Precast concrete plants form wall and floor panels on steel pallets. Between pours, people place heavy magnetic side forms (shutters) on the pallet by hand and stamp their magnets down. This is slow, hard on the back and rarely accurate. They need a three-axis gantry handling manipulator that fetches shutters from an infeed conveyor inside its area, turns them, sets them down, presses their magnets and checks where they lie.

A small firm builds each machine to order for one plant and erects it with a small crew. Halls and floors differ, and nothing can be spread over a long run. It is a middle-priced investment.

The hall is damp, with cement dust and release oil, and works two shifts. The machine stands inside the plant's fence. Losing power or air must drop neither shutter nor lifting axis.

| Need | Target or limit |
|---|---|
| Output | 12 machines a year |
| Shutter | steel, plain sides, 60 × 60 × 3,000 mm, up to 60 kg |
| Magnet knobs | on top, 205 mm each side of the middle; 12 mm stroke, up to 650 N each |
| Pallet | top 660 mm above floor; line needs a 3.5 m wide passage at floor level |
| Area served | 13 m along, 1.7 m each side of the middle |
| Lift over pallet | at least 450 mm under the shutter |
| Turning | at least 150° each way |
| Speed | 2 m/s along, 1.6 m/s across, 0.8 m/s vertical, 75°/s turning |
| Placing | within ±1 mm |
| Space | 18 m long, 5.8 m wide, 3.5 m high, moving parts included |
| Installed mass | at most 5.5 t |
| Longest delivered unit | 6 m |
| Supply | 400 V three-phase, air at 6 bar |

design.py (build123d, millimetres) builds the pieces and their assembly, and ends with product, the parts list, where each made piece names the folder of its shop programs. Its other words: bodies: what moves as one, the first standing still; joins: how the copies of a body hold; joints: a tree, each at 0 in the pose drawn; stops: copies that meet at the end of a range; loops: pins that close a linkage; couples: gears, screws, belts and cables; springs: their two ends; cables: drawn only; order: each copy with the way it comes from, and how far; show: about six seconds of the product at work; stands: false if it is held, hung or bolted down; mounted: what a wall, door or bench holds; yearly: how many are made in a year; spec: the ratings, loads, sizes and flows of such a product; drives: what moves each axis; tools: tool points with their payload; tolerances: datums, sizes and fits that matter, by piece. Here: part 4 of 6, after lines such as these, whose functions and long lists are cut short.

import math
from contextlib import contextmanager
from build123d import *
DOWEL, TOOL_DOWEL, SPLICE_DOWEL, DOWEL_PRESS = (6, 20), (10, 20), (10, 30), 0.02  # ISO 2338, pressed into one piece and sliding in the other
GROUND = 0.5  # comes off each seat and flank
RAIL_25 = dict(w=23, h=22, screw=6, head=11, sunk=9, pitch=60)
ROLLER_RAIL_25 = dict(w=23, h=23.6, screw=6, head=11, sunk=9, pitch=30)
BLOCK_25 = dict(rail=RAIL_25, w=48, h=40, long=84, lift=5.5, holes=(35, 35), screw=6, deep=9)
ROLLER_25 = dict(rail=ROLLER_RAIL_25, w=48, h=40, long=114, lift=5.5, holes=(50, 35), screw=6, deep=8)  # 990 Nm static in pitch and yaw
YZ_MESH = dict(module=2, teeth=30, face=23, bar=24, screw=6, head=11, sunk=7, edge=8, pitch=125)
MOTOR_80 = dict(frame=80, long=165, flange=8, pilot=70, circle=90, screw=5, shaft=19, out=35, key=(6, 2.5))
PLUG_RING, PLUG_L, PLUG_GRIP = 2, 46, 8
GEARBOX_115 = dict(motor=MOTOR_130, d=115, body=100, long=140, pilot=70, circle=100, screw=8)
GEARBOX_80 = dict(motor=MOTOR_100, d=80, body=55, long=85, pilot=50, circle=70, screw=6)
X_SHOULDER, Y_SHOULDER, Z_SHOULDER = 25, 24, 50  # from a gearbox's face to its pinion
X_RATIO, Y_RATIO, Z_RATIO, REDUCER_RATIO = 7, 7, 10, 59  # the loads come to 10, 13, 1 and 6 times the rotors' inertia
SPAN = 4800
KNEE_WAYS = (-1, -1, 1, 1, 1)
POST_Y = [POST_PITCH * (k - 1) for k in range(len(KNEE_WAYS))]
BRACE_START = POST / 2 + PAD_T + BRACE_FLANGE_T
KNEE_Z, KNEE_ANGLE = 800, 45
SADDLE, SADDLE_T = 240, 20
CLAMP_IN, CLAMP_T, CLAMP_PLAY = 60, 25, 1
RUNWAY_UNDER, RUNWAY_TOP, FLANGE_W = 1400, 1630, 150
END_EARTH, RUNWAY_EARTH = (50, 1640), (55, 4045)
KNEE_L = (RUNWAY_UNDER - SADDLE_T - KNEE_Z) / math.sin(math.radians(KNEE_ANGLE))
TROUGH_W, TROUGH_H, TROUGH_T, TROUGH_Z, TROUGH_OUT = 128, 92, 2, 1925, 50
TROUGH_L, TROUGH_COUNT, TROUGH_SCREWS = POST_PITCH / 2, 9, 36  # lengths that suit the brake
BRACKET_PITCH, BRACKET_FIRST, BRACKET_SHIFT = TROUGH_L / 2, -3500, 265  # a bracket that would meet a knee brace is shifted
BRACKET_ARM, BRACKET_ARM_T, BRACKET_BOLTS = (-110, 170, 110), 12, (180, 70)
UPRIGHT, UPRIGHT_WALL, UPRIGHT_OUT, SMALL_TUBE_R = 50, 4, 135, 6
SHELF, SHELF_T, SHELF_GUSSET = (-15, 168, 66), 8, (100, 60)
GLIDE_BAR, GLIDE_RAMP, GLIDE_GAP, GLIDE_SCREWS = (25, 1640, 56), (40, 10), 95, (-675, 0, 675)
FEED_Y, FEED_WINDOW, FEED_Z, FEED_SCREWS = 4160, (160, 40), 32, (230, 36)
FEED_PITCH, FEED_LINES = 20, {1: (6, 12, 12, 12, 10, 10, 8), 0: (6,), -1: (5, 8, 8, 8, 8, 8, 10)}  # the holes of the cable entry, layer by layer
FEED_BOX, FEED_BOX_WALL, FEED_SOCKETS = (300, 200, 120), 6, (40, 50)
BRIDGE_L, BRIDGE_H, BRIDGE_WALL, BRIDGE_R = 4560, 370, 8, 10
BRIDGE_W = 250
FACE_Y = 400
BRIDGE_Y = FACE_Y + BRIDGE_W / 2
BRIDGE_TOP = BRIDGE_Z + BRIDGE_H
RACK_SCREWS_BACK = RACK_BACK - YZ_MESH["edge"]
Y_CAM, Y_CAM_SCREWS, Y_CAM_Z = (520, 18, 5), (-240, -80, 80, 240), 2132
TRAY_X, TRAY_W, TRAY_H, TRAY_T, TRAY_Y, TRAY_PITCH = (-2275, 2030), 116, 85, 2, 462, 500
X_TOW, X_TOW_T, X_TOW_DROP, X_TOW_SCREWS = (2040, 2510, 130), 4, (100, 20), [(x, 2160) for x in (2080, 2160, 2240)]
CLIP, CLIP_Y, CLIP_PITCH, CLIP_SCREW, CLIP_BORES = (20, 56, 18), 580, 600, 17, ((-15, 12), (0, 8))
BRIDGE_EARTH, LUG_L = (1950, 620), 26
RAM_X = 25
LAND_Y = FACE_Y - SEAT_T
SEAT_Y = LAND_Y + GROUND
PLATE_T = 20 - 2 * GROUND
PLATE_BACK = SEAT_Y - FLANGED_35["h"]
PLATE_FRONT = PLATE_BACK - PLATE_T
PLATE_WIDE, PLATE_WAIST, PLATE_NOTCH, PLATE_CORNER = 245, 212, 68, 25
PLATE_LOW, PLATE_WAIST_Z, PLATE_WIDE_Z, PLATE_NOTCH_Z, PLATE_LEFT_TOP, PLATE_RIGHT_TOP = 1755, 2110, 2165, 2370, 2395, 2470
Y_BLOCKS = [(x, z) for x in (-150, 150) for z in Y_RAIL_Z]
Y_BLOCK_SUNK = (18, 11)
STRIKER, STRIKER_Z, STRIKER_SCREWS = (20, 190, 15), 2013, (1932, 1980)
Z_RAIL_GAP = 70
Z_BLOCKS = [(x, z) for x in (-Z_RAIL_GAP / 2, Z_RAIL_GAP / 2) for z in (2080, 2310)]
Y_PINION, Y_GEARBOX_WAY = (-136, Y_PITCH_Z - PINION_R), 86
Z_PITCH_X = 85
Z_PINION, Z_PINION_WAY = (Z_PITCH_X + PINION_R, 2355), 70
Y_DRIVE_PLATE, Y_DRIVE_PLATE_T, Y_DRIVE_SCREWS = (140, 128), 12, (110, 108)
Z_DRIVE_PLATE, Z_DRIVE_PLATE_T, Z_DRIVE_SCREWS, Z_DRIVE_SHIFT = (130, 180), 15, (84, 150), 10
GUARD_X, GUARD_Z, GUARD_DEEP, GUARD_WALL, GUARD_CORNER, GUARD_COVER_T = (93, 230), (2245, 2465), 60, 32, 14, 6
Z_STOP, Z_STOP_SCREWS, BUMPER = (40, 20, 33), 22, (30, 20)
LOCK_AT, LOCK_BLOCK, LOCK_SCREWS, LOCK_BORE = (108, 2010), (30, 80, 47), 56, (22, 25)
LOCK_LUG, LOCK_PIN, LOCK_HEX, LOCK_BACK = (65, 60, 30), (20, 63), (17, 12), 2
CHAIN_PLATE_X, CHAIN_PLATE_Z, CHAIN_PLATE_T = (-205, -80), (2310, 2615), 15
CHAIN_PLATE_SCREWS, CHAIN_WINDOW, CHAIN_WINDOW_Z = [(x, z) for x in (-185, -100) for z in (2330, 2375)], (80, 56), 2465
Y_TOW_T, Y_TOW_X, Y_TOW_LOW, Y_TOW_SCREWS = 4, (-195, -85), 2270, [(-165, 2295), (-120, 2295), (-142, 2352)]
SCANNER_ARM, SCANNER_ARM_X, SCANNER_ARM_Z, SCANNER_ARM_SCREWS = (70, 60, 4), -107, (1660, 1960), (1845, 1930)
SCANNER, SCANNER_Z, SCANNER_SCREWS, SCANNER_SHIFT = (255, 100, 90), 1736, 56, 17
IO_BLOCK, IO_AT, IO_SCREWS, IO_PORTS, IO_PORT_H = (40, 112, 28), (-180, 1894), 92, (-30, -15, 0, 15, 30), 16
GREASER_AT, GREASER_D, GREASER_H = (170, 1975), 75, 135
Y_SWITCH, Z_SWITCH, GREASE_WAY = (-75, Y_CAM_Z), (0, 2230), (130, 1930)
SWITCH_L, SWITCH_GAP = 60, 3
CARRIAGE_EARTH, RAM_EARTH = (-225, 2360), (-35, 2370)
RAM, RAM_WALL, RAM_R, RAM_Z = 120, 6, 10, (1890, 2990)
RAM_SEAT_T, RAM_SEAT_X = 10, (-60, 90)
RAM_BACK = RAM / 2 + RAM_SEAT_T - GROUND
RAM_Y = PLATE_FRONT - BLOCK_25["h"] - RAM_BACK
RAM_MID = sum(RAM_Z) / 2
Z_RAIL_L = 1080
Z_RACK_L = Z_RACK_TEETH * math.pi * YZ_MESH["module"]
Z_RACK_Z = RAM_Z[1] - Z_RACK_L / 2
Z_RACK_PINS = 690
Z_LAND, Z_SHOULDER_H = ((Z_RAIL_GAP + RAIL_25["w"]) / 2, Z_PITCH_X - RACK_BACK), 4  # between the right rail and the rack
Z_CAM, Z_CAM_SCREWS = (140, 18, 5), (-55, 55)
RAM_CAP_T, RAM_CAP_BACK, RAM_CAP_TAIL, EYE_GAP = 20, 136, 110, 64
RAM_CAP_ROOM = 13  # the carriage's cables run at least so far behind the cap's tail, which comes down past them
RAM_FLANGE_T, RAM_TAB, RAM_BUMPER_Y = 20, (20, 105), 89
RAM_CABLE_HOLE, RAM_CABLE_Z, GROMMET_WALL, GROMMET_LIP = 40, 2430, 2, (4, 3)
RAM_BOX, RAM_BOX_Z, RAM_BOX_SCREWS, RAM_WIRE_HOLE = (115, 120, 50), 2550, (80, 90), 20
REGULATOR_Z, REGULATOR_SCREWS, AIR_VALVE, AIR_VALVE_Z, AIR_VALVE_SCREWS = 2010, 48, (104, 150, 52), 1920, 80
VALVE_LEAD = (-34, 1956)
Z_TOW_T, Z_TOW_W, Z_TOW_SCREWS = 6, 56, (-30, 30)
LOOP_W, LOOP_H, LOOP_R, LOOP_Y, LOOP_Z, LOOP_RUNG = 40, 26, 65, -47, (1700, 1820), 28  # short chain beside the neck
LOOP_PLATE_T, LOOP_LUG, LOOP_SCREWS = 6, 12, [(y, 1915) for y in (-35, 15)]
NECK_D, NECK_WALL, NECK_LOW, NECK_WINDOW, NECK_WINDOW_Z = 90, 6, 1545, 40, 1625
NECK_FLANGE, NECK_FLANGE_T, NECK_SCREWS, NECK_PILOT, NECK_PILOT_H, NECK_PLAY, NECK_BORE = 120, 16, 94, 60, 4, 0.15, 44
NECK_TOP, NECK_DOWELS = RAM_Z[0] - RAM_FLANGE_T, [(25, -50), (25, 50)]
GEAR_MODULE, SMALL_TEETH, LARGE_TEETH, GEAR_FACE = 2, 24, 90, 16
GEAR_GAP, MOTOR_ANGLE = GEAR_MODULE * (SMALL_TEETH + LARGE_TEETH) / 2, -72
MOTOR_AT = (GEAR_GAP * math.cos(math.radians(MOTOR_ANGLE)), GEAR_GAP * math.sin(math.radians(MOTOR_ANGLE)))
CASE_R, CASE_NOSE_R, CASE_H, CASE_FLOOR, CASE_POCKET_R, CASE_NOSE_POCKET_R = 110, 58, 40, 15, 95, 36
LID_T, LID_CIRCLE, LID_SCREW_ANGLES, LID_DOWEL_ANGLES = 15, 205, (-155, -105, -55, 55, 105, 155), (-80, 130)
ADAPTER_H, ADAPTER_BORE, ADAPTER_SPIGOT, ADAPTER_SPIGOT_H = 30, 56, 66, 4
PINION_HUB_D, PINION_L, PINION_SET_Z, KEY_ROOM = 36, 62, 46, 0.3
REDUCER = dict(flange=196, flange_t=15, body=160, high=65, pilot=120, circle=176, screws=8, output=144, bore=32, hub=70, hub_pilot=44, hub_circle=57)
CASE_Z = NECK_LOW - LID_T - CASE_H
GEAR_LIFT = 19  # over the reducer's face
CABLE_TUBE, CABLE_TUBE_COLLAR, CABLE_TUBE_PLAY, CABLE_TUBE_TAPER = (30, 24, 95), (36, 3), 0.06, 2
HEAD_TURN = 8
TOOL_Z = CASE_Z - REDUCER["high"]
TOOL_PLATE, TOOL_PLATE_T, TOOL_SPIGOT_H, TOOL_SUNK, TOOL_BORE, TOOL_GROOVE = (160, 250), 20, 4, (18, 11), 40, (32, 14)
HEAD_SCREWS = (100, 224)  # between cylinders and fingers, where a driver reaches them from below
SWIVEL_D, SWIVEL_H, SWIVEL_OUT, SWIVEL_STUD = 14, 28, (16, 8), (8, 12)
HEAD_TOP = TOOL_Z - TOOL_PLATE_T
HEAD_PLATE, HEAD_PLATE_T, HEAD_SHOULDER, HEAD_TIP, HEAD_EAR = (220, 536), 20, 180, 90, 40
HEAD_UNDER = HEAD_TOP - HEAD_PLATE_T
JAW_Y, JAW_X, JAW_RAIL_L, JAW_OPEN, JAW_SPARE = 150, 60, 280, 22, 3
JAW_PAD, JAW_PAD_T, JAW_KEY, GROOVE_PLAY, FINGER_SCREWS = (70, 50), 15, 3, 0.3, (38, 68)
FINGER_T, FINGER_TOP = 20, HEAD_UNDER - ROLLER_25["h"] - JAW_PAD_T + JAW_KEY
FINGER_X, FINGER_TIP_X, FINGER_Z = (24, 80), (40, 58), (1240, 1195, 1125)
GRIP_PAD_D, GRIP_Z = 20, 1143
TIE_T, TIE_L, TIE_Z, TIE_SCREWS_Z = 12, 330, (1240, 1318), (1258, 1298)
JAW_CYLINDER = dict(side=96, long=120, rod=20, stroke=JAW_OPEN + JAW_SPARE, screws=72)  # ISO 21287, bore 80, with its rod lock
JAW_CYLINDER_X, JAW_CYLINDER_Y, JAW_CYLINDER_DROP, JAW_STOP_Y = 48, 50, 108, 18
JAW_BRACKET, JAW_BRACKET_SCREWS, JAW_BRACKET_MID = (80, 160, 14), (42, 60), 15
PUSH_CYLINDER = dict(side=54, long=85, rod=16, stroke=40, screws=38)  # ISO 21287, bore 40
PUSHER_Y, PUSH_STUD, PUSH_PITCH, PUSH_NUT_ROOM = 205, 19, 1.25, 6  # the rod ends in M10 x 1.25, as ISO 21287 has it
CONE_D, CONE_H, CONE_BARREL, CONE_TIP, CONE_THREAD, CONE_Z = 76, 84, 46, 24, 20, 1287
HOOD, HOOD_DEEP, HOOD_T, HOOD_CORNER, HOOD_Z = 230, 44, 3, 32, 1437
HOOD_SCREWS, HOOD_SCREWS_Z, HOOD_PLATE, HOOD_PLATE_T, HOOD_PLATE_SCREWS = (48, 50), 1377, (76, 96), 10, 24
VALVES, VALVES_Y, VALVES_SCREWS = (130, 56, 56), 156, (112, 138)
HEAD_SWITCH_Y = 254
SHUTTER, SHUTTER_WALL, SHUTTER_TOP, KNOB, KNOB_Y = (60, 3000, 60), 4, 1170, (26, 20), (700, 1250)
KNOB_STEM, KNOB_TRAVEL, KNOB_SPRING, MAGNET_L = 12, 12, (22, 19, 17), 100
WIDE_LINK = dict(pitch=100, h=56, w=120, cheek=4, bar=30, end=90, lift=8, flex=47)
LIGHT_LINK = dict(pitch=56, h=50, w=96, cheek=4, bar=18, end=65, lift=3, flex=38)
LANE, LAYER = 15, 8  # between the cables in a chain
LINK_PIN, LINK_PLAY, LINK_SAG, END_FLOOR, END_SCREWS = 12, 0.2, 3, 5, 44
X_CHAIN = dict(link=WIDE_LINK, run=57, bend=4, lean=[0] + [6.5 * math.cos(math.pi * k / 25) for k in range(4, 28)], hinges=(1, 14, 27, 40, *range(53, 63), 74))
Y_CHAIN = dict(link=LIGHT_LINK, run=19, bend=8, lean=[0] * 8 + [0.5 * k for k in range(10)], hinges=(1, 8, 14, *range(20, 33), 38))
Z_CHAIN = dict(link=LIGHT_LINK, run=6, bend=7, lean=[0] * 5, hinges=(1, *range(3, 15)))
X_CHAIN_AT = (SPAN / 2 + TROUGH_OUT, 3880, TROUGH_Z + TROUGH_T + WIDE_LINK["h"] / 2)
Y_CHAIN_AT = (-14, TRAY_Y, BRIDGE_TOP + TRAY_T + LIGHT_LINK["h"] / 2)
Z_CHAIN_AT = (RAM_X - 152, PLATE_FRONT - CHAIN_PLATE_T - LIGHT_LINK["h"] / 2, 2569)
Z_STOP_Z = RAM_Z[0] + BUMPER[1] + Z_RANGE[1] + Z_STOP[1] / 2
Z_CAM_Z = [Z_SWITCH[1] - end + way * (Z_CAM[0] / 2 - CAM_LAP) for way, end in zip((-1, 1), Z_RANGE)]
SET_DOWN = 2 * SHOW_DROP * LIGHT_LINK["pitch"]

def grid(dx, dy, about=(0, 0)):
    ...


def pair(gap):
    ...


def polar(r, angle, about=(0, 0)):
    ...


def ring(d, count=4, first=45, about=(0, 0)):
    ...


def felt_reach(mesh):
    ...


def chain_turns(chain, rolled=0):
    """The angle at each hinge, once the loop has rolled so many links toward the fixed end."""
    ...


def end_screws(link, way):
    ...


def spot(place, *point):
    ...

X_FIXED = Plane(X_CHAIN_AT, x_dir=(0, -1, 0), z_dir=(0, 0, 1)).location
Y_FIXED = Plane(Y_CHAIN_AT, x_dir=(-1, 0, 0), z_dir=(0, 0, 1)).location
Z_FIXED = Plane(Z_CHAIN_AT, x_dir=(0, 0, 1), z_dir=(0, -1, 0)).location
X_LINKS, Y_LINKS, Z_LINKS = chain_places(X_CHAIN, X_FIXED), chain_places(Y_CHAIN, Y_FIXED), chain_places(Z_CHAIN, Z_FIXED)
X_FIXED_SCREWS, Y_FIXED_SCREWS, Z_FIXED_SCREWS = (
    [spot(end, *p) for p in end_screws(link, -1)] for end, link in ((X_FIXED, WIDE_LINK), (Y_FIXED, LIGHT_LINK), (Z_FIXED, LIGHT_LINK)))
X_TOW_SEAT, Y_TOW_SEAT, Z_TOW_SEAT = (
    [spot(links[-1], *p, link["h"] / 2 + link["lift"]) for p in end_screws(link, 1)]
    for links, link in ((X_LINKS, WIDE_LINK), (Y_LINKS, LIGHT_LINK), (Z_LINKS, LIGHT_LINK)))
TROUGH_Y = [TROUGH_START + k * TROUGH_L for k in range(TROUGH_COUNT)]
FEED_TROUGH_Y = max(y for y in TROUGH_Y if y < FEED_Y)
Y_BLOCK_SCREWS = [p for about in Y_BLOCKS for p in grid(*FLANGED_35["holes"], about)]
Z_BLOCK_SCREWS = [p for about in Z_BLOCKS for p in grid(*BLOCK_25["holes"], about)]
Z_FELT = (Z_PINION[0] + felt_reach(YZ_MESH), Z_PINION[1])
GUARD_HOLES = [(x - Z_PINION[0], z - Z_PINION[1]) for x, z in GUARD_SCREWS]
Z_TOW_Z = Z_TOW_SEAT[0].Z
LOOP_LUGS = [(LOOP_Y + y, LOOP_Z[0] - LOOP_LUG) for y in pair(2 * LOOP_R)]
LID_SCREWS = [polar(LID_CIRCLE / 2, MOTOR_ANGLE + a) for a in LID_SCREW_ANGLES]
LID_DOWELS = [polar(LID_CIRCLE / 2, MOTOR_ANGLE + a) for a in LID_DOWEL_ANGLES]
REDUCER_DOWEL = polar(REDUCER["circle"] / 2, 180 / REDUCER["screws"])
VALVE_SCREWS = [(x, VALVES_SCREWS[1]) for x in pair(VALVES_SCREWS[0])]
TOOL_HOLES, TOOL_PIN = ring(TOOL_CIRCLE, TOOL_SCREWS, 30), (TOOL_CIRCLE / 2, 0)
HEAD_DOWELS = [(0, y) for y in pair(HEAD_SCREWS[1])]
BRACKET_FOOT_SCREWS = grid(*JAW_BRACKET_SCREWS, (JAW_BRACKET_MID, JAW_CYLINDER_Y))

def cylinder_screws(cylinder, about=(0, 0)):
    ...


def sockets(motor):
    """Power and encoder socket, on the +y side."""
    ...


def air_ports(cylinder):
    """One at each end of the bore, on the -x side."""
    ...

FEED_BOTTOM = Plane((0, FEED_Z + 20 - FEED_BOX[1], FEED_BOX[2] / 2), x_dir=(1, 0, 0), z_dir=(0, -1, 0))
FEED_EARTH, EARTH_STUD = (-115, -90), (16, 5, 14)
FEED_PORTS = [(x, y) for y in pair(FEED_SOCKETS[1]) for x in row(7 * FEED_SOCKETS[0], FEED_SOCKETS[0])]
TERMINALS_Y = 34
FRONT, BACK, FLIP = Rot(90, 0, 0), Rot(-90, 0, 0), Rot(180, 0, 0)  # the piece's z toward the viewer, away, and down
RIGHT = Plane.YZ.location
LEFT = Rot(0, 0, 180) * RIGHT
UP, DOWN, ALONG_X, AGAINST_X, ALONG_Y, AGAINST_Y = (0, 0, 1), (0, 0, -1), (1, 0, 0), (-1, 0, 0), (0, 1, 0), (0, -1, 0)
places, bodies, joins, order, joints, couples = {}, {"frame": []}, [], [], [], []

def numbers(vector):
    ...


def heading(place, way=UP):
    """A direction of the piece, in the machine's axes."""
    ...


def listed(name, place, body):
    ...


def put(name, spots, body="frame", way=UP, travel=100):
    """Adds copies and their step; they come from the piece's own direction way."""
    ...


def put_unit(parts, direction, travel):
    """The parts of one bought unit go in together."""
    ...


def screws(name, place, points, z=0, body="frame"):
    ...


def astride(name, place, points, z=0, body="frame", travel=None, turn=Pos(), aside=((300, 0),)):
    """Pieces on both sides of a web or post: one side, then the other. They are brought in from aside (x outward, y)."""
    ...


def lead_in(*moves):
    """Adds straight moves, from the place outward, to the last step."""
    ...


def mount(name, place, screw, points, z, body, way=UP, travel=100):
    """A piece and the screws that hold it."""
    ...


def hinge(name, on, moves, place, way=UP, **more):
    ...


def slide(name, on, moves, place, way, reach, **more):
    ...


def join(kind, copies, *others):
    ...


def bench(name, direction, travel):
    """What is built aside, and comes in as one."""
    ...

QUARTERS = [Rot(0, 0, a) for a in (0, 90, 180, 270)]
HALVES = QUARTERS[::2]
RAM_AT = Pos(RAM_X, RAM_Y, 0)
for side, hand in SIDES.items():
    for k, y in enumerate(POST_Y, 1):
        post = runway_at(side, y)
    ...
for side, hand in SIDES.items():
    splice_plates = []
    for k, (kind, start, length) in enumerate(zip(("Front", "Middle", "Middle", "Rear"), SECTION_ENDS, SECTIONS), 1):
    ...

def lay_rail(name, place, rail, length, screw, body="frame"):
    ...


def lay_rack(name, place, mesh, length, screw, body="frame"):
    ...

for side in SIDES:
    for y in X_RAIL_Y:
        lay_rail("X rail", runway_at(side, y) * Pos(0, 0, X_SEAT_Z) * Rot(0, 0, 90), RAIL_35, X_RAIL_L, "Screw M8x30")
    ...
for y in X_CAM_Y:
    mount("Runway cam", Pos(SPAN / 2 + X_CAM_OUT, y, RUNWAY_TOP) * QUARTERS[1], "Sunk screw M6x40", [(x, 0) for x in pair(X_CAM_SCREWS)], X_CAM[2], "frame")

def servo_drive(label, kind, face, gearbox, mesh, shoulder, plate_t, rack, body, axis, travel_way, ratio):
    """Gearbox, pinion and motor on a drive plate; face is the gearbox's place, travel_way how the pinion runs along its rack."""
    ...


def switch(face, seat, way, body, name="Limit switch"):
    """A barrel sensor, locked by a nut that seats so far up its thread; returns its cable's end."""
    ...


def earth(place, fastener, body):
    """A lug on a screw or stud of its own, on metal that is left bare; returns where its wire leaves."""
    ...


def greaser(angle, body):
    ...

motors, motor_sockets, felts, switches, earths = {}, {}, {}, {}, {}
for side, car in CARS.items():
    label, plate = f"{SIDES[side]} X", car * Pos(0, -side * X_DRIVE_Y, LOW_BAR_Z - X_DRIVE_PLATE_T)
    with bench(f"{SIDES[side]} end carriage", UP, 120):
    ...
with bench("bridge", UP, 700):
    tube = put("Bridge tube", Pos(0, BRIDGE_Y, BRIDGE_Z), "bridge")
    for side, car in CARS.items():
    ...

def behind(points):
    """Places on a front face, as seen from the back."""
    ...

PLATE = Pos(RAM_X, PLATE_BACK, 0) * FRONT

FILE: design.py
ON_PLATE, BEHIND_PLATE = PLATE * Pos(0, 0, PLATE_T), PLATE * FLIP
RAM_FRONT, RAM_LEFT = RAM_AT * Pos(0, -RAM / 2, 0) * FRONT, RAM_AT * Pos(-RAM / 2, 0, 0)
for x, z in Y_BLOCKS[::-1]:
    put("Y block", Pos(RAM_X + x, SEAT_Y, z) * FRONT, "carriage", AGAINST_X, BRIDGE_L / 2 + 400)
with bench("carriage", AGAINST_Y, 500):
    carriage_plate = put("Carriage plate", PLATE, "carriage")
    ram_stop = put("Ram stop", ON_PLATE * Pos(0, Z_STOP_Z), "carriage")
    screws("Screw M8x35", BEHIND_PLATE, behind((x, Z_STOP_Z) for x in pair(Z_STOP_SCREWS)), 0, "carriage")
    put("Lock block", ON_PLATE * Pos(*LOCK_AT), "carriage")
    screws("Screw M10x35", BEHIND_PLATE, behind((LOCK_AT[0], LOCK_AT[1] + z) for z in pair(LOCK_SCREWS)), 0, "carriage")
    bumpers = put("Bumper", [Pos(RAM_X + x, PLATE_BACK - PLATE_T / 2, PLATE_NOTCH_Z) for x in pair(Z_RAIL_GAP)], "carriage", travel=20)
    switches["Y"] = switch(Pos(RAM_X + Y_SWITCH[0], LAND_Y - Y_CAM[2] - SWITCH_GAP, Y_SWITCH[1]) * FRONT, LAND_Y - Y_CAM[2] - SWITCH_GAP - PLATE_BACK, DOWN, "carriage")
    switches["Z"] = switch(Pos(RAM_X + Z_SWITCH[0], RAM_Y + RAM_BACK + Z_CAM[2] + SWITCH_GAP, Z_SWITCH[1]) * BACK, BLOCK_25["h"] + PLATE_T - Z_CAM[2] - SWITCH_GAP, UP, "carriage")
    y_plate = PLATE * Pos(*Y_PINION, -Y_DRIVE_PLATE_T)
    put("Y drive plate", y_plate, "carriage", DOWN)
    screws("Screw M8x30", ON_PLATE, grid(*Y_DRIVE_SCREWS, Y_PINION), 0, "carriage")
    servo_drive("Y", "Y", PLATE * Pos(*Y_PINION), GEARBOX_80, YZ_MESH, Y_SHOULDER, Y_DRIVE_PLATE_T, y_racks[1], "carriage", "Y", ALONG_X, Y_RATIO)
    left_edge = Pos(RAM_X - PLATE_WAIST, PLATE_BACK - PLATE_T / 2, STRIKER_Z) * LEFT
    striker = mount("Striker bar", left_edge, "Sunk screw M8x30", [(0, z - STRIKER_Z) for z in STRIKER_SCREWS], STRIKER[2], "carriage", travel=30)
    felts["Y"], felts["Z"] = y_plate * Pos(felt_reach(YZ_MESH), 0) * FLIP, ON_PLATE * Pos(*Z_FELT)
    put("Felt wheel", [felts["Y"], felts["Z"]], "carriage", travel=50)
    with bench("ram", AGAINST_Y, 160):
        tube = put("Ram tube", RAM_AT * Pos(0, 0, RAM_Z[0]), "ram")
        seat = put("Ram seat", RAM_AT * Pos(0, RAM / 2, RAM_MID) * BACK, "ram")
        ram_cap = put("Ram cap", RAM_AT * Pos(0, 0, RAM_Z[1]), "ram")
        join("weld", seat + ram_cap + put("Ram flange", RAM_AT * Pos(0, 0, RAM_Z[0]) * FLIP, "ram"), *tube)
        join("weld", ram_cap + put("Ram shoulder", RAM_AT * Pos(sum(Z_LAND) / 2, RAM_BACK + GROUND, RAM_MID) * BACK, "ram"), *seat)
        lock = RAM_AT * Pos(0, RAM / 2, LOCK_AT[1]) * FRONT
        join("weld", put("Lock lug", lock * Pos(RAM / 2, 0, 0), "ram", ALONG_X), *tube, *seat)
        put("Lock pin", lock * Pos(LOCK_AT[0], 0, LOCK_BACK), "ram", travel=90)
        put("Thin nut M20", lock * Pos(LOCK_AT[0], 0, LOCK_LUG[2]), "ram", travel=60)
        put("Eye bolt", [RAM_AT * Pos(x, 0, RAM_Z[1] + RAM_CAP_T) for x in pair(EYE_GAP)], "ram", travel=20)
        guides = RAM_AT * Pos(0, RAM_BACK, 0) * BACK
        for x in pair(Z_RAIL_GAP):
            lay_rail("Z rail", guides * Pos(x, -RAM_MID) * QUARTERS[1], RAIL_25, Z_RAIL_L, "Screw M6x20", "ram")
        z_rack = lay_rack("Z rack", guides * Pos(Z_PITCH_X, -Z_RACK_Z) * QUARTERS[3], YZ_MESH, Z_RACK_L, "Screw M6x25", "ram")
        join("press", put("Dowel", [z_rack[1] * Pos(x, -RACK_SCREWS_BACK, GROUND - RAM_SEAT_T) for x in pair(Z_RACK_PINS)], "ram", travel=50), *seat)
        for z in Z_CAM_Z:
            mount("Limit cam", guides * Pos(0, -z) * QUARTERS[1], "Sunk screw M4x12", [(x, 0) for x in Z_CAM_SCREWS], Z_CAM[2], "ram")
        for x, z in Z_BLOCKS[::-1]:
            put("Z block", guides * Pos(x, -z) * QUARTERS[1], "carriage", ALONG_X, z - RAM_Z[0] + 100)
        ram_bumper = put("Bumper", RAM_AT * Pos(0, RAM_BUMPER_Y, RAM_Z[0]), "ram", travel=20)
    screws("Screw M6x25", BEHIND_PLATE, behind(Z_BLOCK_SCREWS), 0, "carriage")
    z_plate = BEHIND_PLATE * Pos(*behind([Z_PINION])[0])
    with bench("Z drive", ALONG_Y, 80):
        put("Z drive plate", z_plate, "carriage")
        servo_drive("Z", "Z", z_plate * Pos(0, 0, Z_DRIVE_PLATE_T) * HALVES[1], GEARBOX_115, YZ_MESH, Z_SHOULDER, Z_DRIVE_PLATE_T, z_rack, "carriage", "Z", DOWN, Z_RATIO)
    screws("Screw M8x30", z_plate, grid(*Z_DRIVE_SCREWS, (Z_DRIVE_SHIFT, 0)), Z_DRIVE_PLATE_T, "carriage")
    guard = ON_PLATE * Pos(*Z_PINION)
    put("Guard frame", guard, "carriage")
    mount("Guard cover", guard * Pos(0, 0, GUARD_DEEP), "Screw M6x80", GUARD_HOLES, GUARD_COVER_T, "carriage")
    mount("Chain plate", ON_PLATE, "Screw M8x30", CHAIN_PLATE_SCREWS, CHAIN_PLATE_T, "carriage", travel=40)
    join("snap", put("Chain plate grommet", ON_PLATE * Pos(sum(CHAIN_PLATE_X) / 2, CHAIN_WINDOW_Z, CHAIN_PLATE_T), "carriage", travel=25), "Chain plate-1")
    earths["carriage"] = earth(ON_PLATE * Pos(*CARRIAGE_EARTH) * QUARTERS[1], "Button screw M6x10", "carriage")
    put("Y tow arm", Pos(RAM_X, PLATE_BACK, Y_TOW_SEAT[0].Z) * FLIP, "carriage", AGAINST_Y)
    screws("Screw M8x16", BEHIND_PLATE, behind(Y_TOW_SCREWS), Y_TOW_T, "carriage")
screws("Screw M10x25", PLATE, Y_BLOCK_SCREWS, PLATE_T - Y_BLOCK_SUNK[1], "carriage")

# What covers those screws, and the fittings of the ram
arm = Pos(RAM_X + SCANNER_ARM_X, PLATE_FRONT - SCANNER_ARM[1] / 2, 0)
SCANNER_AT = arm * Pos(-SCANNER_ARM[0] / 2, -SCANNER_SHIFT, SCANNER_Z) * FRONT
with bench("scanner", AGAINST_Y, 200):
    put("Scanner arm", arm * Pos(0, 0, SCANNER_ARM_Z[0]), "carriage")
    put("Scanner", SCANNER_AT, "carriage", AGAINST_X)
    put("Screw M6x16", [arm * RIGHT * Pos(0, SCANNER_Z + z, SCANNER_ARM[2] - SCANNER_ARM[0] / 2) for z in pair(SCANNER_SCREWS)], "carriage", travel=90)
put("Screw M8x20", [ON_PLATE * Pos(SCANNER_ARM_X, z, SCANNER_ARM[2]) for z in SCANNER_ARM_SCREWS], "carriage", travel=90)
mount("IO block", ON_PLATE * Pos(*IO_AT), "Screw M5x40", [(0, z) for z in pair(IO_SCREWS)], IO_BLOCK[2], "carriage")
outlets["carriage"] = greaser(Pos(RAM_X + GREASER_AT[0], PLATE_FRONT, GREASER_AT[1]) * Rot(0, 180, 0), "carriage")
for name, at in (("Large grommet", (0, RAM_CABLE_Z)), ("Small grommet", (0, RAM_BOX_Z)), ("Small grommet", VALVE_LEAD)):
    join("snap", put(name, RAM_FRONT * Pos(*at), "ram", travel=20), "Ram tube-1")
earths["ram"] = earth(RAM_FRONT * Pos(*RAM_EARTH) * Rot(0, 0, 135), "Button screw M6x8", "ram")
mount("Ram box", RAM_FRONT * Pos(0, RAM_BOX_Z), "Screw M5x16", grid(*RAM_BOX_SCREWS), 10, "ram")
mount("Regulator", RAM_FRONT * Pos(0, REGULATOR_Z), "Screw M5x16", [(x, 0) for x in pair(REGULATOR_SCREWS)], 10, "ram")
z_tow = Plane((RAM_X - RAM / 2, Z_TOW_SEAT[0].Y, Z_TOW_Z), x_dir=ALONG_Y, z_dir=AGAINST_X).location
mount("Z tow arm", z_tow, "Button screw M6x12", [(RAM_Y + y - Z_TOW_SEAT[0].Y, 0) for y in Z_TOW_SCREWS], Z_TOW_T, "ram", travel=30)

# The rotary unit is built on its gear case, and screwed under the ram
MOTOR_SEAT = RAM_AT * Pos(*MOTOR_AT, NECK_LOW)
with bench("rotary unit", DOWN, 100):
    case, lid = RAM_AT * Pos(0, 0, CASE_Z), RAM_AT * Pos(0, 0, CASE_Z + CASE_H)
    put("Gear case", case, "ram")
    with bench("reducer", DOWN, 60):
        reducer, output, hub = put_unit([("Reducer", case, "ram"), ("Reducer output", case * Rot(0, 0, HEAD_TURN), "head"),
                                         ("Reducer input", case * Rot(0, 0, MOTOR_ANGLE), "reducer hub")], list(UP), 100)
        join("press", put("Dowel", case * Pos(*REDUCER_DOWEL, -DOWEL[1] / 2), "ram", travel=30), reducer)
        # Slid in with anaerobic retaining compound, as a press would load the reducer's bearings
        join("glue", put("Flange pin", case * Rot(0, 0, HEAD_TURN) * Pos(*TOOL_PIN, -REDUCER["high"] - TOOL_DOWEL[1] / 2), "head", DOWN, 30), output)
    screws("Screw M8x30", case * FLIP, ring(REDUCER["circle"], REDUCER["screws"], 0), REDUCER["flange_t"], "ram")
    gear = mount("Centre gear", case * Pos(0, 0, GEAR_LIFT) * Rot(0, 0, MOTOR_ANGLE), "Sunk screw M5x25", ring(REDUCER["hub_circle"]), GEAR_FACE, "reducer hub")
    join("press", put("Dowel", [lid * Pos(*p, -DOWEL[1] / 2) for p in LID_DOWELS], "ram", travel=30), "Gear case-1")
    mount("Gear lid", lid, "Screw M6x30", LID_SCREWS, LID_T, "ram")
    join("glue", put("Cable tube", lid * Pos(0, 0, LID_T - NECK_PILOT_H - 1), "ram", travel=CABLE_TUBE[2] + 20), "Gear lid-1")
    with bench("neck", UP, 40):
        tube = put("Neck tube", RAM_AT * Pos(0, 0, NECK_LOW + NECK_FLANGE_T), "ram")
        flanges = [RAM_AT * Pos(0, 0, NECK_LOW + NECK_FLANGE_T) * FLIP, RAM_AT * Pos(0, 0, NECK_TOP - NECK_FLANGE_T)]
        ends = put("Neck flange", flanges, "ram")
        join("weld", ends, *tube)
        for at, flange in zip(flanges, ends):
            join("press", put("Dowel", [at * Pos(*p, NECK_FLANGE_T - DOWEL[1] / 2) for p in NECK_DOWELS], "ram", travel=30), flange)
    join("snap", put("Neck grommet", RAM_AT * Pos(0, 0, NECK_WINDOW_Z), "ram", AGAINST_X, 25), *tube)
    astride("Screw M8x30", flanges[0] * FLIP, grid(NECK_SCREWS, NECK_SCREWS), 0, "ram", aside=())
    put("Motor adapter", MOTOR_SEAT, "ram", travel=40)
    motor_at = MOTOR_SEAT * Pos(0, 0, ADAPTER_H) * HALVES[1]
    shaft = MOTOR_SEAT * Rot(0, 0, MOTOR_ANGLE + 180 + 180 / SMALL_TEETH)
    pinion_at = shaft * Pos(0, 0, CASE_Z + GEAR_LIFT - NECK_LOW)
    with bench("C motor", UP, 80):
        motors["C"] = put_unit([("Motor 80", motor_at, "ram"), ("Motor 80 rotor", shaft * Pos(0, 0, ADAPTER_H), "C rotor")], list(UP), 100)
        pinion = put("Motor pinion", pinion_at, "C rotor", DOWN, 50)
        put("Set screw M6x8", pinion_at * Pos(-MOTOR_80["shaft"] / 2 - 8, 0, PINION_SET_Z) * LEFT, "C rotor", travel=20)
    astride("Screw M5x50", motor_at, ring(MOTOR_80["circle"]), MOTOR_80["flange"], "ram", aside=())
    motor_sockets["C"] = [motor_at * socket for socket in sockets(MOTOR_80)]
astride("Screw M8x35", flanges[1] * FLIP, grid(NECK_SCREWS, NECK_SCREWS), 0, "ram", aside=())
hinge("reducer hub", "ram", "reducer hub", case)
hinge("C rotor", "ram", "C rotor", MOTOR_SEAT)
couples.append({"follows": "reducer hub", "drive": "C", "ratio": REDUCER_RATIO, "between": [hub, output], "unit": True})
couples.append({"follows": "C rotor", "drive": "reducer hub", "ratio": -LARGE_TEETH / SMALL_TEETH, "between": pinion + gear})
mount("Air valve", RAM_FRONT * Pos(0, AIR_VALVE_Z), "Screw M5x16", [(x, 0) for x in pair(AIR_VALVE_SCREWS)], 10, "ram")
put("Loop plate", RAM_LEFT * Pos(-LOOP_PLATE_T, 0, 0) * RIGHT, "ram", DOWN, 30)
screws("Button screw M6x12", RAM_LEFT * LEFT, [(-y, z) for y, z in LOOP_SCREWS], LOOP_PLATE_T, "ram")
LOOP = RAM_LEFT * Pos(-LOOP_PLATE_T, LOOP_Y, LOOP_Z[1]) * LEFT
put("Neck chain", LOOP, "ram", ALONG_X, 250)
screws("Button screw M5x8", LOOP, [(x, LOOP_LUGS[0][1] - LOOP_Z[1]) for x in pair(2 * LOOP_R)], 3, "ram")

# The tool plate goes onto the reducer; the gripper is built, set and tried on the bench, and hangs under it on four screws and two dowels
HEAD = RAM_AT * Rot(0, 0, HEAD_TURN)
UNDER_HEAD, SWIVEL = HEAD * Pos(0, 0, HEAD_UNDER), HEAD * Pos(0, 0, HEAD_TOP)
JAWS = dict(zip(("right jaw", "left jaw"), HALVES))
PUSHERS = dict(zip(("front pusher", "rear pusher"), pair(2 * PUSHER_Y)))
EMPTY = {"shutter": SET_DOWN}  # the left jaw and the pushers meet the work with stroke in hand, and reach their ends only without it
JAW_TRAVEL = {"right jaw": dict(reach=(0, JAW_OPEN)), "left jaw": dict(reach=(-JAW_SPARE, JAW_OPEN), after=EMPTY)}
brackets, cylinders, ports, grips = {}, {}, {}, []
with bench("tool plate", DOWN, 60):
    plate = put("Tool plate", HEAD * Pos(0, 0, HEAD_TOP), "head")
    join("press", put("Tool dowel", [HEAD * Pos(*p, HEAD_TOP - TOOL_DOWEL[1] / 2) for p in HEAD_DOWELS], "head", DOWN, 30), *plate)
screws("Screw M10x25", HEAD * FLIP, TOOL_HOLES, -HEAD_TOP - TOOL_SUNK[1], "head")
with bench("gripper", DOWN, 200):
    put("Head plate", UNDER_HEAD, "head")
    put("Swivel", SWIVEL, "head", travel=30)
    mount("Valve terminal", HEAD * Pos(0, VALVES_Y, HEAD_TOP), "Screw M5x25", [(x, y - VALVES_Y) for x, y in VALVE_SCREWS], 15, "head")
    for y in pair(2 * JAW_Y):
        lay_rail("Jaw rail", UNDER_HEAD * Pos(0, y) * FLIP, ROLLER_RAIL_25, JAW_RAIL_L, "Screw M6x25", "head")
    for jaw, half in JAWS.items():
        brackets[jaw] = put("Jaw bracket", UNDER_HEAD * half * Pos(JAW_CYLINDER_X + JAW_BRACKET[2], JAW_CYLINDER_Y) * HALVES[1] * BACK, "head", ALONG_Y, 40)
        screws("Screw M8x30", UNDER_HEAD * half * FLIP, [(x, -y) for x, y in BRACKET_FOOT_SCREWS], JAW_BRACKET[2], "head")
    for jaw, half in JAWS.items():
        at = UNDER_HEAD * half * Pos(JAW_CYLINDER_X - JAW_CYLINDER["long"], JAW_CYLINDER_Y, -JAW_CYLINDER_DROP) * RIGHT * QUARTERS[3]
        cylinders[jaw] = put_unit([("Jaw cylinder", at, "head"), ("Jaw rod", at, jaw)], heading(at, DOWN), 200)
        ports[jaw] = [at * port for port in air_ports(JAW_CYLINDER)]
        screws("Screw M10x30", at, cylinder_screws(JAW_CYLINDER), JAW_CYLINDER["long"] + JAW_BRACKET[2], "head")
    for jaw, half in JAWS.items():
        side = HEAD * half
        for k, y in enumerate(pair(2 * JAW_Y), 1):
            block = side * Pos(JAW_X, y, HEAD_UNDER) * FLIP
            put("Jaw block", block, jaw, ALONG_X, JAW_RAIL_L / 2 + 20)
            pad = block * Pos(0, 0, ROLLER_25["h"])
            with bench(f"{jaw} finger {k}", DOWN, 60):
                put("Jaw pad", pad, jaw)
                put("Finger", side * Pos(0, y + FINGER_T / 2, FINGER_TOP) * FRONT, jaw, AGAINST_Y)
                screws("Sunk screw M8x30", pad * FLIP, [(x - JAW_X, 0) for x in FINGER_SCREWS], 0, jaw)
                grips += put("Grip pad", side * Pos(FINGER_TIP_X[0], y, GRIP_Z) * LEFT, jaw, travel=20)
                screws("Screw M6x25", side * RIGHT, [(y, GRIP_Z)], FINGER_TIP_X[1], jaw)
            screws("Screw M6x22", pad, grid(*ROLLER_25["holes"]), JAW_PAD_T, jaw)
        tie = side * Pos(FINGER_X[1], 0, HEAD_UNDER) * RIGHT
        mount("Tie plate", tie, "Screw M8x25", [(y, z - HEAD_UNDER) for y in pair(2 * JAW_Y) for z in TIE_SCREWS_Z], TIE_T, jaw)
        screws("Screw M12x30", tie, [(JAW_CYLINDER_Y, -JAW_CYLINDER_DROP)], TIE_T, jaw)
        slide(jaw, "head", jaw, side * Pos(JAW_X, 0, HEAD_UNDER), ALONG_X, **JAW_TRAVEL[jaw])
    datum = UNDER_HEAD * RIGHT * Pos(JAW_STOP_Y, -JAW_CYLINDER_DROP)
    datum_screw = screws("Set screw M10x40", datum, [(0, 0)], JAW_CYLINDER_X + JAW_BRACKET[2] + 40, "right jaw")
    put("Thin nut M10", datum * Pos(0, 0, FINGER_X[1] + TIE_T), "right jaw", travel=20)
    for pusher, y in PUSHERS.items():
        at = UNDER_HEAD * Pos(0, y) * Rot(0, 180, 0)
        cylinders[pusher] = put_unit([("Push cylinder", at, "head"), ("Push rod", at, pusher)], list(DOWN), 100)
        ports[pusher] = [at * port for port in air_ports(PUSH_CYLINDER)]
        screws("Screw M5x100", at, cylinder_screws(PUSH_CYLINDER), PUSH_CYLINDER["long"], "head")
        put("Rod nut", HEAD * Pos(0, y, CONE_Z), pusher, DOWN, 30)
        put("Push cone", HEAD * Pos(0, y, CONE_Z), pusher, DOWN, 30)
        slide(pusher, "head", pusher, at, UP, (0, PUSH_CYLINDER["stroke"]), after=EMPTY)
    switches["shutter"] = switch(HEAD * Pos(0, HEAD_SWITCH_Y, HEAD_UNDER - 25), 25 + HEAD_PLATE_T, UP, "head", "Shutter sensor")
    hood_plate = HEAD * Pos(0, -HEAD_PLATE[1] / 2, HOOD_SCREWS_Z) * FRONT
    mount("Hood plate", hood_plate, "Sunk screw M6x25", [(x, HEAD_TOP - HEAD_PLATE_T / 2 - HOOD_SCREWS_Z) for x in pair(HOOD_PLATE_SCREWS)], HOOD_PLATE_T, "head")
    put("Hood", HEAD * Pos(0, -HEAD_PLATE[1] / 2 - HOOD_PLATE_T - HOOD_T, HOOD_Z) * BACK, "head", DOWN)
    screws("Button screw M5x10", hood_plate, grid(*HOOD_SCREWS), HOOD_PLATE_T + HOOD_T, "head")
screws("Screw M10x35", UNDER_HEAD * FLIP, grid(*HEAD_SCREWS), 0, "head")

# The trough's brackets are clamped to the right runway
KNEE_Y = [y + way * (BRACE_START + KNEE_L * math.cos(math.radians(KNEE_ANGLE))) for y, way in zip(POST_Y, KNEE_WAYS)]
BRACKET_Y = [BRACKET_FIRST + k * BRACKET_PITCH for k in range(2 * TROUGH_COUNT)]
BRACKET_Y = [y - BRACKET_SHIFT if any(abs(y - knee) < SADDLE for knee in KNEE_Y) else y for y in BRACKET_Y]
for k, y in enumerate(BRACKET_Y, 1):
    at = Pos(SPAN / 2, y, 0)
    with bench(f"trough bracket {k}", ALONG_X, 220):
        arm = put("Bracket arm", at * Pos(0, 0, RUNWAY_UNDER - BRACKET_ARM_T))
        upright = put("Bracket upright", at * Pos(UPRIGHT_OUT, 0, RUNWAY_UNDER))
        shelf = put("Bracket shelf", at * Pos(0, 0, TROUGH_Z - SHELF_T))
        join("weld", upright, *arm, *shelf)
        join("weld", put("Bracket gusset", at * Pos(UPRIGHT_OUT - UPRIGHT / 2, SHELF_T / 2, TROUGH_Z - SHELF_T) * HALVES[1] * BACK, way=ALONG_X), *upright, *shelf)
    for half in HALVES:
        put("Bracket clamp", at * half * Pos(0, 0, RUNWAY_UNDER) * FLIP, way=DOWN, travel=60)
        lead_in([0, 150, 0], heading(half, (300, 0, 0)))
    astride("Bolt M10x35", at, grid(*BRACKET_BOLTS), RUNWAY_UNDER + CLAMP_T, travel=60, aside=((0, 150), (300, 0)))

# The trough, and the feed box where the cabinet's cables plug in
FEED = Pos(X_CHAIN_AT[0] + TROUGH_W / 2, FEED_Y, TROUGH_Z + FEED_Z) * RIGHT
FEED_SOCKETS_AT = [FEED * FEED_BOTTOM.location * Pos(*port) for port in FEED_PORTS]
for y in TROUGH_Y:
    seats = [(0, at - y + dy) for at in BRACKET_Y if y < at < y + TROUGH_L for dy in pair(TROUGH_SCREWS)]
    mount("Feed trough" if y == FEED_TROUGH_Y else "Trough", Pos(X_CHAIN_AT[0], y, TROUGH_Z), "Button screw M6x10", seats, TROUGH_T, "frame")
    for x in pair(GLIDE_GAP) if y > FEED_TROUGH_Y else ():
        bar = Pos(X_CHAIN_AT[0] + x, y + TROUGH_L / 2, TROUGH_Z + TROUGH_T)
        put("Glide bar", bar)
        screws("Button screw M6x16", bar * FLIP, [(0, along) for along in GLIDE_SCREWS], TROUGH_T)
put("Feed box", FEED)
join("snap", put("Feed grommet", FEED * Pos(0, 0, -TROUGH_T) * FLIP, travel=20), "Feed box-1")
screws("Bolt M6x8", FEED * FLIP, grid(*FEED_SCREWS), TROUGH_T)
for name, at in zip(["Stop socket", *5 * ["Encoder socket"], "Air coupling", "Data socket", *5 * ["Panel socket"], "Bus socket"], FEED_SOCKETS_AT):
    put(name, at, travel=30)
earth_stud = FEED * Pos(*FEED_EARTH) * FLIP
put("Earth stud", earth_stud, travel=30)
earths["feed box"] = earth(earth_stud * Pos(0, 0, EARTH_STUD[1]) * QUARTERS[1], "Nut M6", "frame")
earths["runway"] = earth(Pos(SPAN / 2 + RUNWAY_EARTH[0], RUNWAY_EARTH[1], RUNWAY_TOP), "Button screw M6x12", "frame")
put("Stop button", FEED * Pos(0, 0, FEED_BOX[2]), travel=40)
put("X tow arm", Pos(X_TOW[0], FACE_Y + BRIDGE_W, X_TOW_SEAT[0].Z) * FLIP, "bridge", AGAINST_Y, 40)
screws("Screw M8x12", Pos(0, FACE_Y + BRIDGE_W, 0) * BACK, behind(X_TOW_SCREWS), X_TOW_T, "bridge")
loops = []


def lay_chain(axis, kind, chain, fixed_end, links, on, moves, screw, tow_screw):
    """The links hang on limp hinges, and the last one is pinned to the moving end"""
    link, turns = chain["link"], chain_turns(chain)
    floor = link["h"] / 2 - END_FLOOR
    mount(f"{kind} fixed end", fixed_end, screw, end_screws(link, -1), -floor, on, travel=30)
    put(f"{kind} {'inner' if len(turns) % 2 else 'outer'} end", links[-1], moves, DOWN, 30)
    screws(tow_screw, links[-1] * FLIP, end_screws(link, 1), -floor, moves)
    for k, (place, turn) in enumerate(zip(links, turns), 1):
        if k in chain["hinges"]:
            name = f"{axis} link {k}"
            hinge(name, on, name, place, AGAINST_Y, range=[(0 if k == 1 else -LINK_SAG) - turn, link["flex"] - turn], limp=True)
            on = name
        order.append({"put": [listed(f"{kind} {'outer' if k % 2 else 'inner'} link", place, on)], "in_place": "threaded"})
    loops.append({"between": [on, moves], "at": numbers(links[-1].position), "axis": heading(links[-1], AGAINST_Y)})


lay_chain("X", "Wide", X_CHAIN, X_FIXED, X_LINKS, "frame", "bridge", "Screw M6x16", "Screw M6x25")
put("Nut M6", [Pos(p.X, p.Y, TROUGH_Z) * FLIP for p in X_FIXED_SCREWS], travel=20)
put("Nut M6", [Pos(p) * Pos(0, 0, -X_TOW_T) * FLIP for p in X_TOW_SEAT], "bridge", travel=15)
lay_chain("Y", "Light", Y_CHAIN, Y_FIXED, Y_LINKS, "bridge", "carriage", "Screw M6x16", "Screw M6x20")

put("Nut M6", [Pos(p) * Pos(0, 0, -Y_TOW_T) * FLIP for p in Y_TOW_SEAT], "carriage", travel=15)
lay_chain("Z", "Light", Z_CHAIN, Z_FIXED, Z_LINKS, "carriage", "ram", "Screw M6x16", "Screw M6x14")
MOTOR_ON = {"left X": "bridge", "right X": "bridge", "Y": "carriage", "Z": "carriage", "C": "ram"}
for label, body in MOTOR_ON.items():
    for name, socket in zip(("Motor plug", "Encoder plug"), motor_sockets[label]):
        put(name, socket, body, travel=20)

# The work: a shutter with its two middle magnets, which springs of its own hold up until they are pressed
WORK = HEAD * Pos(0, 0, SHUTTER_TOP)
MAGNETS = {pusher.replace("pusher", "magnet"): WORK * Pos(0, y) for pusher, y in PUSHERS.items()}
parts = [(part, at, name) for part in ("Magnet", "Magnet spring") for name, at in MAGNETS.items()]
shutter, *magnets = put_unit([("Shutter", WORK, "shutter"), *parts], list(DOWN), 100)
springs = []
for (name, at), spring in zip(MAGNETS.items(), magnets[len(MAGNETS):]):
    slide(name, "shutter", name, at, DOWN, (0, KNOB_TRAVEL))
    springs.append({"copy": spring, "from": ["shutter", numbers(at.position)], "to": [name, numbers(spot(at, 0, 0, KNOB_SPRING[2]))]})
slide("shutter", "head", "shutter", WORK, DOWN, (0, SET_DOWN), comes_out=True, holds_by=[grips[0], shutter], after=dict.fromkeys(JAWS, JAW_OPEN))


# ================================================================ cables and hoses
# Each cable is tied to a comb on both ends of each chain; the combs and ties are left undrawn
POWER, ENCODER, BUS, SIGNAL, AIR, GREASE, EARTH = "orange rubber", "green rubber", "grey rubber", "black rubber", "#3f9be0 plastic", "white plastic", "#9cb52a plastic"
cables = []


def cable(d, finish, *legs):
    cables.append({"d": d, "finish": finish, "through": [point for leg in legs for point in leg]})


def via(body, *rows, place=Pos()):
    """Points (x, y, z, direction) of a route, in the axes of a place on a body."""
    return [[body, numbers(spot(place, *point)), heading(place, Vector(way).normalized())] for *point, way in rows]


def out_of(body, port, lift=0):
    return via(body, (0, 0, lift, UP), place=port)


def into(body, port, lift=0):
    return via(body, (0, 0, lift, DOWN), place=port)


def to_motor(label, socket):
    return into(MOTOR_ON[label], motor_sockets[label][socket], PLUG_L - PLUG_GRIP)


def along_chain(axis, chain, fixed_end, links, on, moves, lane):
    """One lane (across, toward the bend's centre) from end to end."""
    link = chain["link"]
    route = via(on, (-link["end"], *lane, ALONG_X), place=fixed_end)
    for k, place in enumerate(links[:-1], 1):
        on = f"{axis} link {k}" if k in chain["hinges"] else on
        route += via(on, (link["pitch"] / 2, *lane, ALONG_X), place=place)
    return route + via(moves, (link["end"], *lane, ALONG_X), place=links[-1])


def from_feed_box(column, layer, start=None):
    """From a socket, through the cable entry and the X chain; columns run from -3 to 3, and layers from -1 to 1."""
    socket = FEED_SOCKETS_AT[(0 if layer < 0 else 7) + column + 3]
    route = start or via("frame", (0, 0, -FEED_BOX_WALL - 4, DOWN), place=socket)
    route += via("frame", *[(column * FEED_PITCH, layer * LAYER, z, DOWN) for z in (FEED_BOX_WALL + 1, -TROUGH_T - GROMMET_LIP[1])], place=FEED)
    return route + along_chain("X", X_CHAIN, X_FIXED, X_LINKS, "frame", "bridge", (-column * LANE, layer * LAYER))


def past_tow_arm(column, layer):
    """The half turn from the X chain's end back onto the bridge."""
    x, z, r = X_CHAIN_AT[0] - column * LANE, X_LINKS[-1].position.Z - layer * LAYER, 130 - column * LANE
    y = X_LINKS[-1].position.Y + WIDE_LINK["end"]
    return via("bridge", (x - r, y + r, z, AGAINST_X), (x - 2 * r, y, z, AGAINST_Y))


def to_carriage(column, layer, across, start=None):
    """On along the tray and through the Y chain."""
    lane = (across * LANE, -layer * LAYER)
    route = (start or from_feed_box(column, layer) + past_tow_arm(column, layer)) + via("bridge", (Y_CHAIN_AT[0] - TRAY_X[1] + 60, *lane, ALONG_X), place=Y_FIXED)
    return route + along_chain("Y", Y_CHAIN, Y_FIXED, Y_LINKS, "bridge", "carriage", lane)


def to_window(column, layer, across, x, z, start=None):
    """On round the back of the carriage, to the window in the chain plate."""
    end = spot(Y_LINKS[-1], LIGHT_LINK["end"], across * LANE, -layer * LAYER)
    back = max(PLATE_BACK + 26 + across * 11, RAM_Y + RAM_CAP_BACK + RAM_CAP_ROOM)
    r = (end.Y - back) / 2
    return to_carriage(column, layer, across, start) + via("carriage", (end.X + r, end.Y - r, end.Z, AGAINST_Y), (end.X, back, end.Z, AGAINST_X), (x, PLATE_FRONT, z, AGAINST_Y))


def down_ram(across, x, z):
    """Through the Z chain and into the ram's front."""
    route = along_chain("Z", Z_CHAIN, Z_FIXED, Z_LINKS, "carriage", "ram", (across * LANE, 0))
    route += via("ram", (-70 - across * 6, -RAM / 2 - 85, RAM_CABLE_Z + 50 - across * 9, (1, 0, -0.6)), place=RAM_AT)
    return route + via("ram", (x, -RAM / 2, RAM_CABLE_Z + z, ALONG_Y), place=RAM_AT)


def down_neck(x, y):
    return via("ram", (x, y, NECK_TOP + 60, DOWN), (x, y, NECK_TOP - 60, DOWN), place=RAM_AT)


def to_c_motor(socket, y, lift):
    """Out of the neck's window, over the short chain and into the motor."""
    run = LOOP_Z[1] - LOOP_Z[0]
    route = via("ram", (0, y, RAM_CABLE_Z - 60, DOWN), place=RAM_AT) + down_neck(0, y)
    route += via("ram", (0, y, NECK_WINDOW_Z + 45, DOWN), (-NECK_D / 2, y, NECK_WINDOW_Z, AGAINST_X), place=RAM_AT)
    route += via("ram", (-LOOP_R, -run - 2 * LOOP_LUG, lift, ALONG_Y), (-LOOP_R, 0, lift, ALONG_Y), *[(*polar(LOOP_R, a), lift, (*polar(1, a - 90), 0)) for a in (135, 90, 45, 0)],
                 (LOOP_R, -run - 2 * LOOP_LUG, lift, AGAINST_Y), place=LOOP)
    plug = motor_sockets["C"][socket].position
    return route + via("ram", (plug.X - 70, plug.Y - 75 - 12 * (1 - socket), plug.Z - 55, ALONG_X)) + to_motor("C", socket)


def to_valves(y):
    """Out of the tool plate's groove and round its edge; a line with a larger y takes the inner lane."""
    edge, z = TOOL_PLATE[0] / 2, HEAD_TOP + SWIVEL_OUT[1]
    return via("head", (-40, y, z, AGAINST_X), (-edge, y, z, AGAINST_X), (-edge - 32 + y, 32, z, ALONG_Y), (-edge - 32 + y, VALVES_Y - 40, z, ALONG_Y),
               (-VALVES[0] / 2, VALVES_Y + 5 - y, z, ALONG_X), place=HEAD)


def io_port(k):
    return ON_PLATE * Pos(IO_AT[0], IO_AT[1] + IO_PORTS[k], IO_BLOCK[2] + IO_PORT_H)


def down_to_io(k, x):
    """Down the carriage's left edge, beside the Y motor."""
    return via("carriage", (x, Y_PINION[1] + 80, PLATE_T + 60, AGAINST_Y), (x, io_port(k).position.Z + 50, PLATE_T + 85, AGAINST_Y), place=PLATE) + into("carriage", io_port(k))


def to_terminals(x):
    return via("ram", (x, 0, -RAM_WALL, UP), (x, 0, 3, UP), (2 * x, TERMINALS_Y, 28, ALONG_Y), place=RAM_FRONT * Pos(0, RAM_BOX_Z))


def backward(route):
    return [[body, point, numbers(-Vector(way))] for body, point, way in route[::-1]]


WINDOW_X = Z_CHAIN_AT[0]
for socket, (d, finish) in enumerate(((12, POWER), (8, ENCODER))):
    layer = 1 - 2 * socket
    plug = motor_sockets["right X"][socket].position
    cable(d, finish, from_feed_box(-2, layer), via("bridge", (plug.X + 110, plug.Y + 130, plug.Z + 130, (-0.5, 0, -1))), to_motor("right X", socket))
    plug, y, z = motor_sockets["left X"][socket].position, CLIP_Y + CLIP_BORES[socket][0], BRIDGE_TOP + CLIP[2] / 2
    cable(d, finish, from_feed_box(-1, layer), past_tow_arm(-1, layer), via("bridge", (TRAY_X[1] - 150, y, z, AGAINST_X), (300 - BRIDGE_L / 2, y, z, AGAINST_X),
          (plug.X + 70, plug.Y + 130, plug.Z + 110, (-0.3, 0.2, -1))), to_motor("left X", socket))
    plug = motor_sockets["Z"][socket].position
    cable(d, finish, to_carriage(0, layer, -1.5), via("carriage", (plug.X - 10, plug.Y - 90, plug.Z + 120, ALONG_Y)), to_motor("Z", socket))
    plug = motor_sockets["Y"][socket].position
    cable(min(d, 10), finish, to_window(1, layer, -0.5, WINDOW_X - 18 + 12 * socket, CHAIN_WINDOW_Z - 4),
          via("carriage", (plug.X - 45 - 25 * socket, plug.Y + 50, plug.Z + 200, DOWN)), to_motor("Y", socket))
    across = 1.5 - 3 * socket
    cable(min(d, 10), finish, to_window(2, layer, 0.5, WINDOW_X - across * LANE, CHAIN_WINDOW_Z + 7), down_ram(across, -9 + 18 * socket, -7),
          to_c_motor(socket, 12 * socket - 6, 28 - 14 * socket))

# The bus goes to the carriage's IO block, and on to the ram's box and the head's valves; it takes the twist of C over the 1.1 m from that box
cable(8, BUS, to_window(3, 1, 1.5, WINDOW_X + 24, CHAIN_WINDOW_Z - 4), via("carriage", (-195, PLATE_NOTCH_Z - 60, PLATE_T + 70, AGAINST_Y), place=PLATE), down_to_io(4, -200))
cable(8, BUS, backward(down_to_io(3, -212)), via("carriage", (-200, PLATE_NOTCH_Z - 40, PLATE_T + 40, ALONG_Y), place=PLATE), down_ram(0.5, -7, 8),
      via("ram", (-4, 10, RAM_CABLE_Z + 70, UP), place=RAM_AT), to_terminals(-4))
cable(6, BUS, backward(to_terminals(4)), via("ram", (12, 0, RAM_BOX_Z - 60, DOWN), place=RAM_AT), down_neck(12, 0),
      via("ram", (0, 8, NECK_LOW + 30, DOWN), (0, 8, CASE_Z - 40, DOWN), place=RAM_AT), via("head", (-5, 11, TOOL_Z + 8, (-0.3, 0, -1)), place=HEAD), to_valves(11))
cable(4, SIGNAL, via("ram", (0, TERMINALS_Y, 20, AGAINST_Y), (2, 5, 1, DOWN), (2, 5, -RAM_WALL, DOWN), place=RAM_FRONT * Pos(0, RAM_BOX_Z)),
      via("ram", (VALVE_LEAD[0], RAM_CABLE_Z + 40, -32, AGAINST_Y), (VALVE_LEAD[0], VALVE_LEAD[1] + 40, -32, AGAINST_Y), (*VALVE_LEAD, -RAM_WALL, UP), (*VALVE_LEAD, 10, UP),
          (0, AIR_VALVE_Z - 17, AIR_VALVE[2] + 11, AGAINST_Y), place=RAM_FRONT))
cable(4, SIGNAL, out_of("carriage", switches["Y"]), via("carriage", (-130, Y_SWITCH[1] + 25, PLATE_T + 25, AGAINST_X), place=PLATE), down_to_io(2, -222))
cable(4, SIGNAL, out_of("carriage", switches["Z"]), via("carriage", (-60, Z_SWITCH[1] + 20, -35, AGAINST_X), (-PLATE_WIDE, Z_SWITCH[1] + 20, -25, AGAINST_X),
      (-PLATE_WIDE - 25, Z_SWITCH[1], 20, UP), place=PLATE), down_to_io(1, -230))
cable(4, SIGNAL, out_of("head", switches["shutter"]), via("head", (0, HEAD_SWITCH_Y - 30, HEAD_TOP + 45, AGAINST_Y), (0, VALVES_Y + VALVES[1] / 2, HEAD_TOP + 35, AGAINST_Y), place=HEAD))

# The scanner has an Ethernet line of its own, which also feeds it
cable(6, ENCODER, to_window(-3, 0, -2.2, WINDOW_X + 9, CHAIN_WINDOW_Z - 6),
      via("carriage", (-175, PLATE_NOTCH_Z - 20, PLATE_T + 90, (-0.4, -1, 0)), (-240, Y_PINION[1] + 80, PLATE_T + 75, AGAINST_Y), place=PLATE),
      via("carriage", (-SCANNER[0] / 2, SCANNER[1] / 2 + 100, 0, AGAINST_Y), (-SCANNER[0] / 2, SCANNER[1] / 2 + 30, 0, AGAINST_Y), place=SCANNER_AT))

# The X switch and the stop button share the stop circuit's socket, on cores of their own
plug = motor_sockets["right X"][1].position
cable(5, SIGNAL, from_feed_box(-3, -1), via("bridge", (plug.X + 50, plug.Y + 170, plug.Z + 90, DOWN), (plug.X + 50, plug.Y + 100, plug.Z - 150, (0.2, -1, -0.6)),
      (switches["X"].position.X - 30, switches["X"].position.Y + 35, switches["X"].position.Z + 80, (1, -1, -0.6))), into("bridge", switches["X"]))
cable(5, SIGNAL, via("frame", (0, 0, -FEED_BOX_WALL - 4, DOWN), place=FEED_SOCKETS_AT[0]), via("frame", (-40, -20, FEED_BOX[2] - 60, ALONG_X), (0, 0, FEED_BOX[2] - 30, UP), place=FEED))

# The cabinet's earth conductor ends on the feed box's stud; from there one wire goes to the runway, and one to bridge, carriage and ram
cable(6, EARTH, out_of("frame", earths["feed box"]), via("frame", (SPAN / 2 + 112, RUNWAY_EARTH[1], RUNWAY_TOP + 40, DOWN)), into("frame", earths["runway"]))
cable(6, EARTH, from_feed_box(-3, 1, via("frame", (*FEED_EARTH, EARTH_STUD[0], UP), (-90, -35, 55, (0.4, 1, 0)), place=FEED)), past_tow_arm(-3, 1),
      via("bridge", (BRIDGE_EARTH[0] + 120, BRIDGE_EARTH[1], BRIDGE_TOP + 40, (-1, 0, -0.4))), into("bridge", earths["bridge"]))
cable(6, EARTH, to_window(0, 0, 2.2, WINDOW_X - 14, CHAIN_WINDOW_Z + 18, out_of("bridge", earths["bridge"]) + via("bridge", (TRAY_X[1] + 70, BRIDGE_Y + 10, BRIDGE_TOP + 22, AGAINST_Y))),
      via("carriage", (-200, CHAIN_WINDOW_Z + 8, PLATE_T + 48, (-1, -0.4, 0)), place=PLATE), into("carriage", earths["carriage"]))
cable(6, EARTH, out_of("carriage", earths["carriage"]), along_chain("Z", Z_CHAIN, Z_FIXED, Z_LINKS, "carriage", "ram", (2.2 * LANE, 0)),
      via("ram", (-90, -RAM / 2 - 90, RAM_CABLE_Z + 15, (1, 0.3, -0.6)), place=RAM_AT), into("ram", earths["ram"]))

# Air: regulator and soft-start valve on the ram, the swivel on the C axis, then the head's valves and their cylinders
cable(10, AIR, to_window(3, -1, 1.5, WINDOW_X + 0.5 * LANE, CHAIN_WINDOW_Z + 7), down_ram(-0.5, 7, 8),
      via("ram", (-20, 0, RAM_CABLE_Z - 60, DOWN), (-10, 0, REGULATOR_Z + 55, DOWN), (0, RAM_WALL - RAM / 2, REGULATOR_Z, AGAINST_Y), (0, -RAM / 2, REGULATOR_Z, AGAINST_Y), place=RAM_AT))
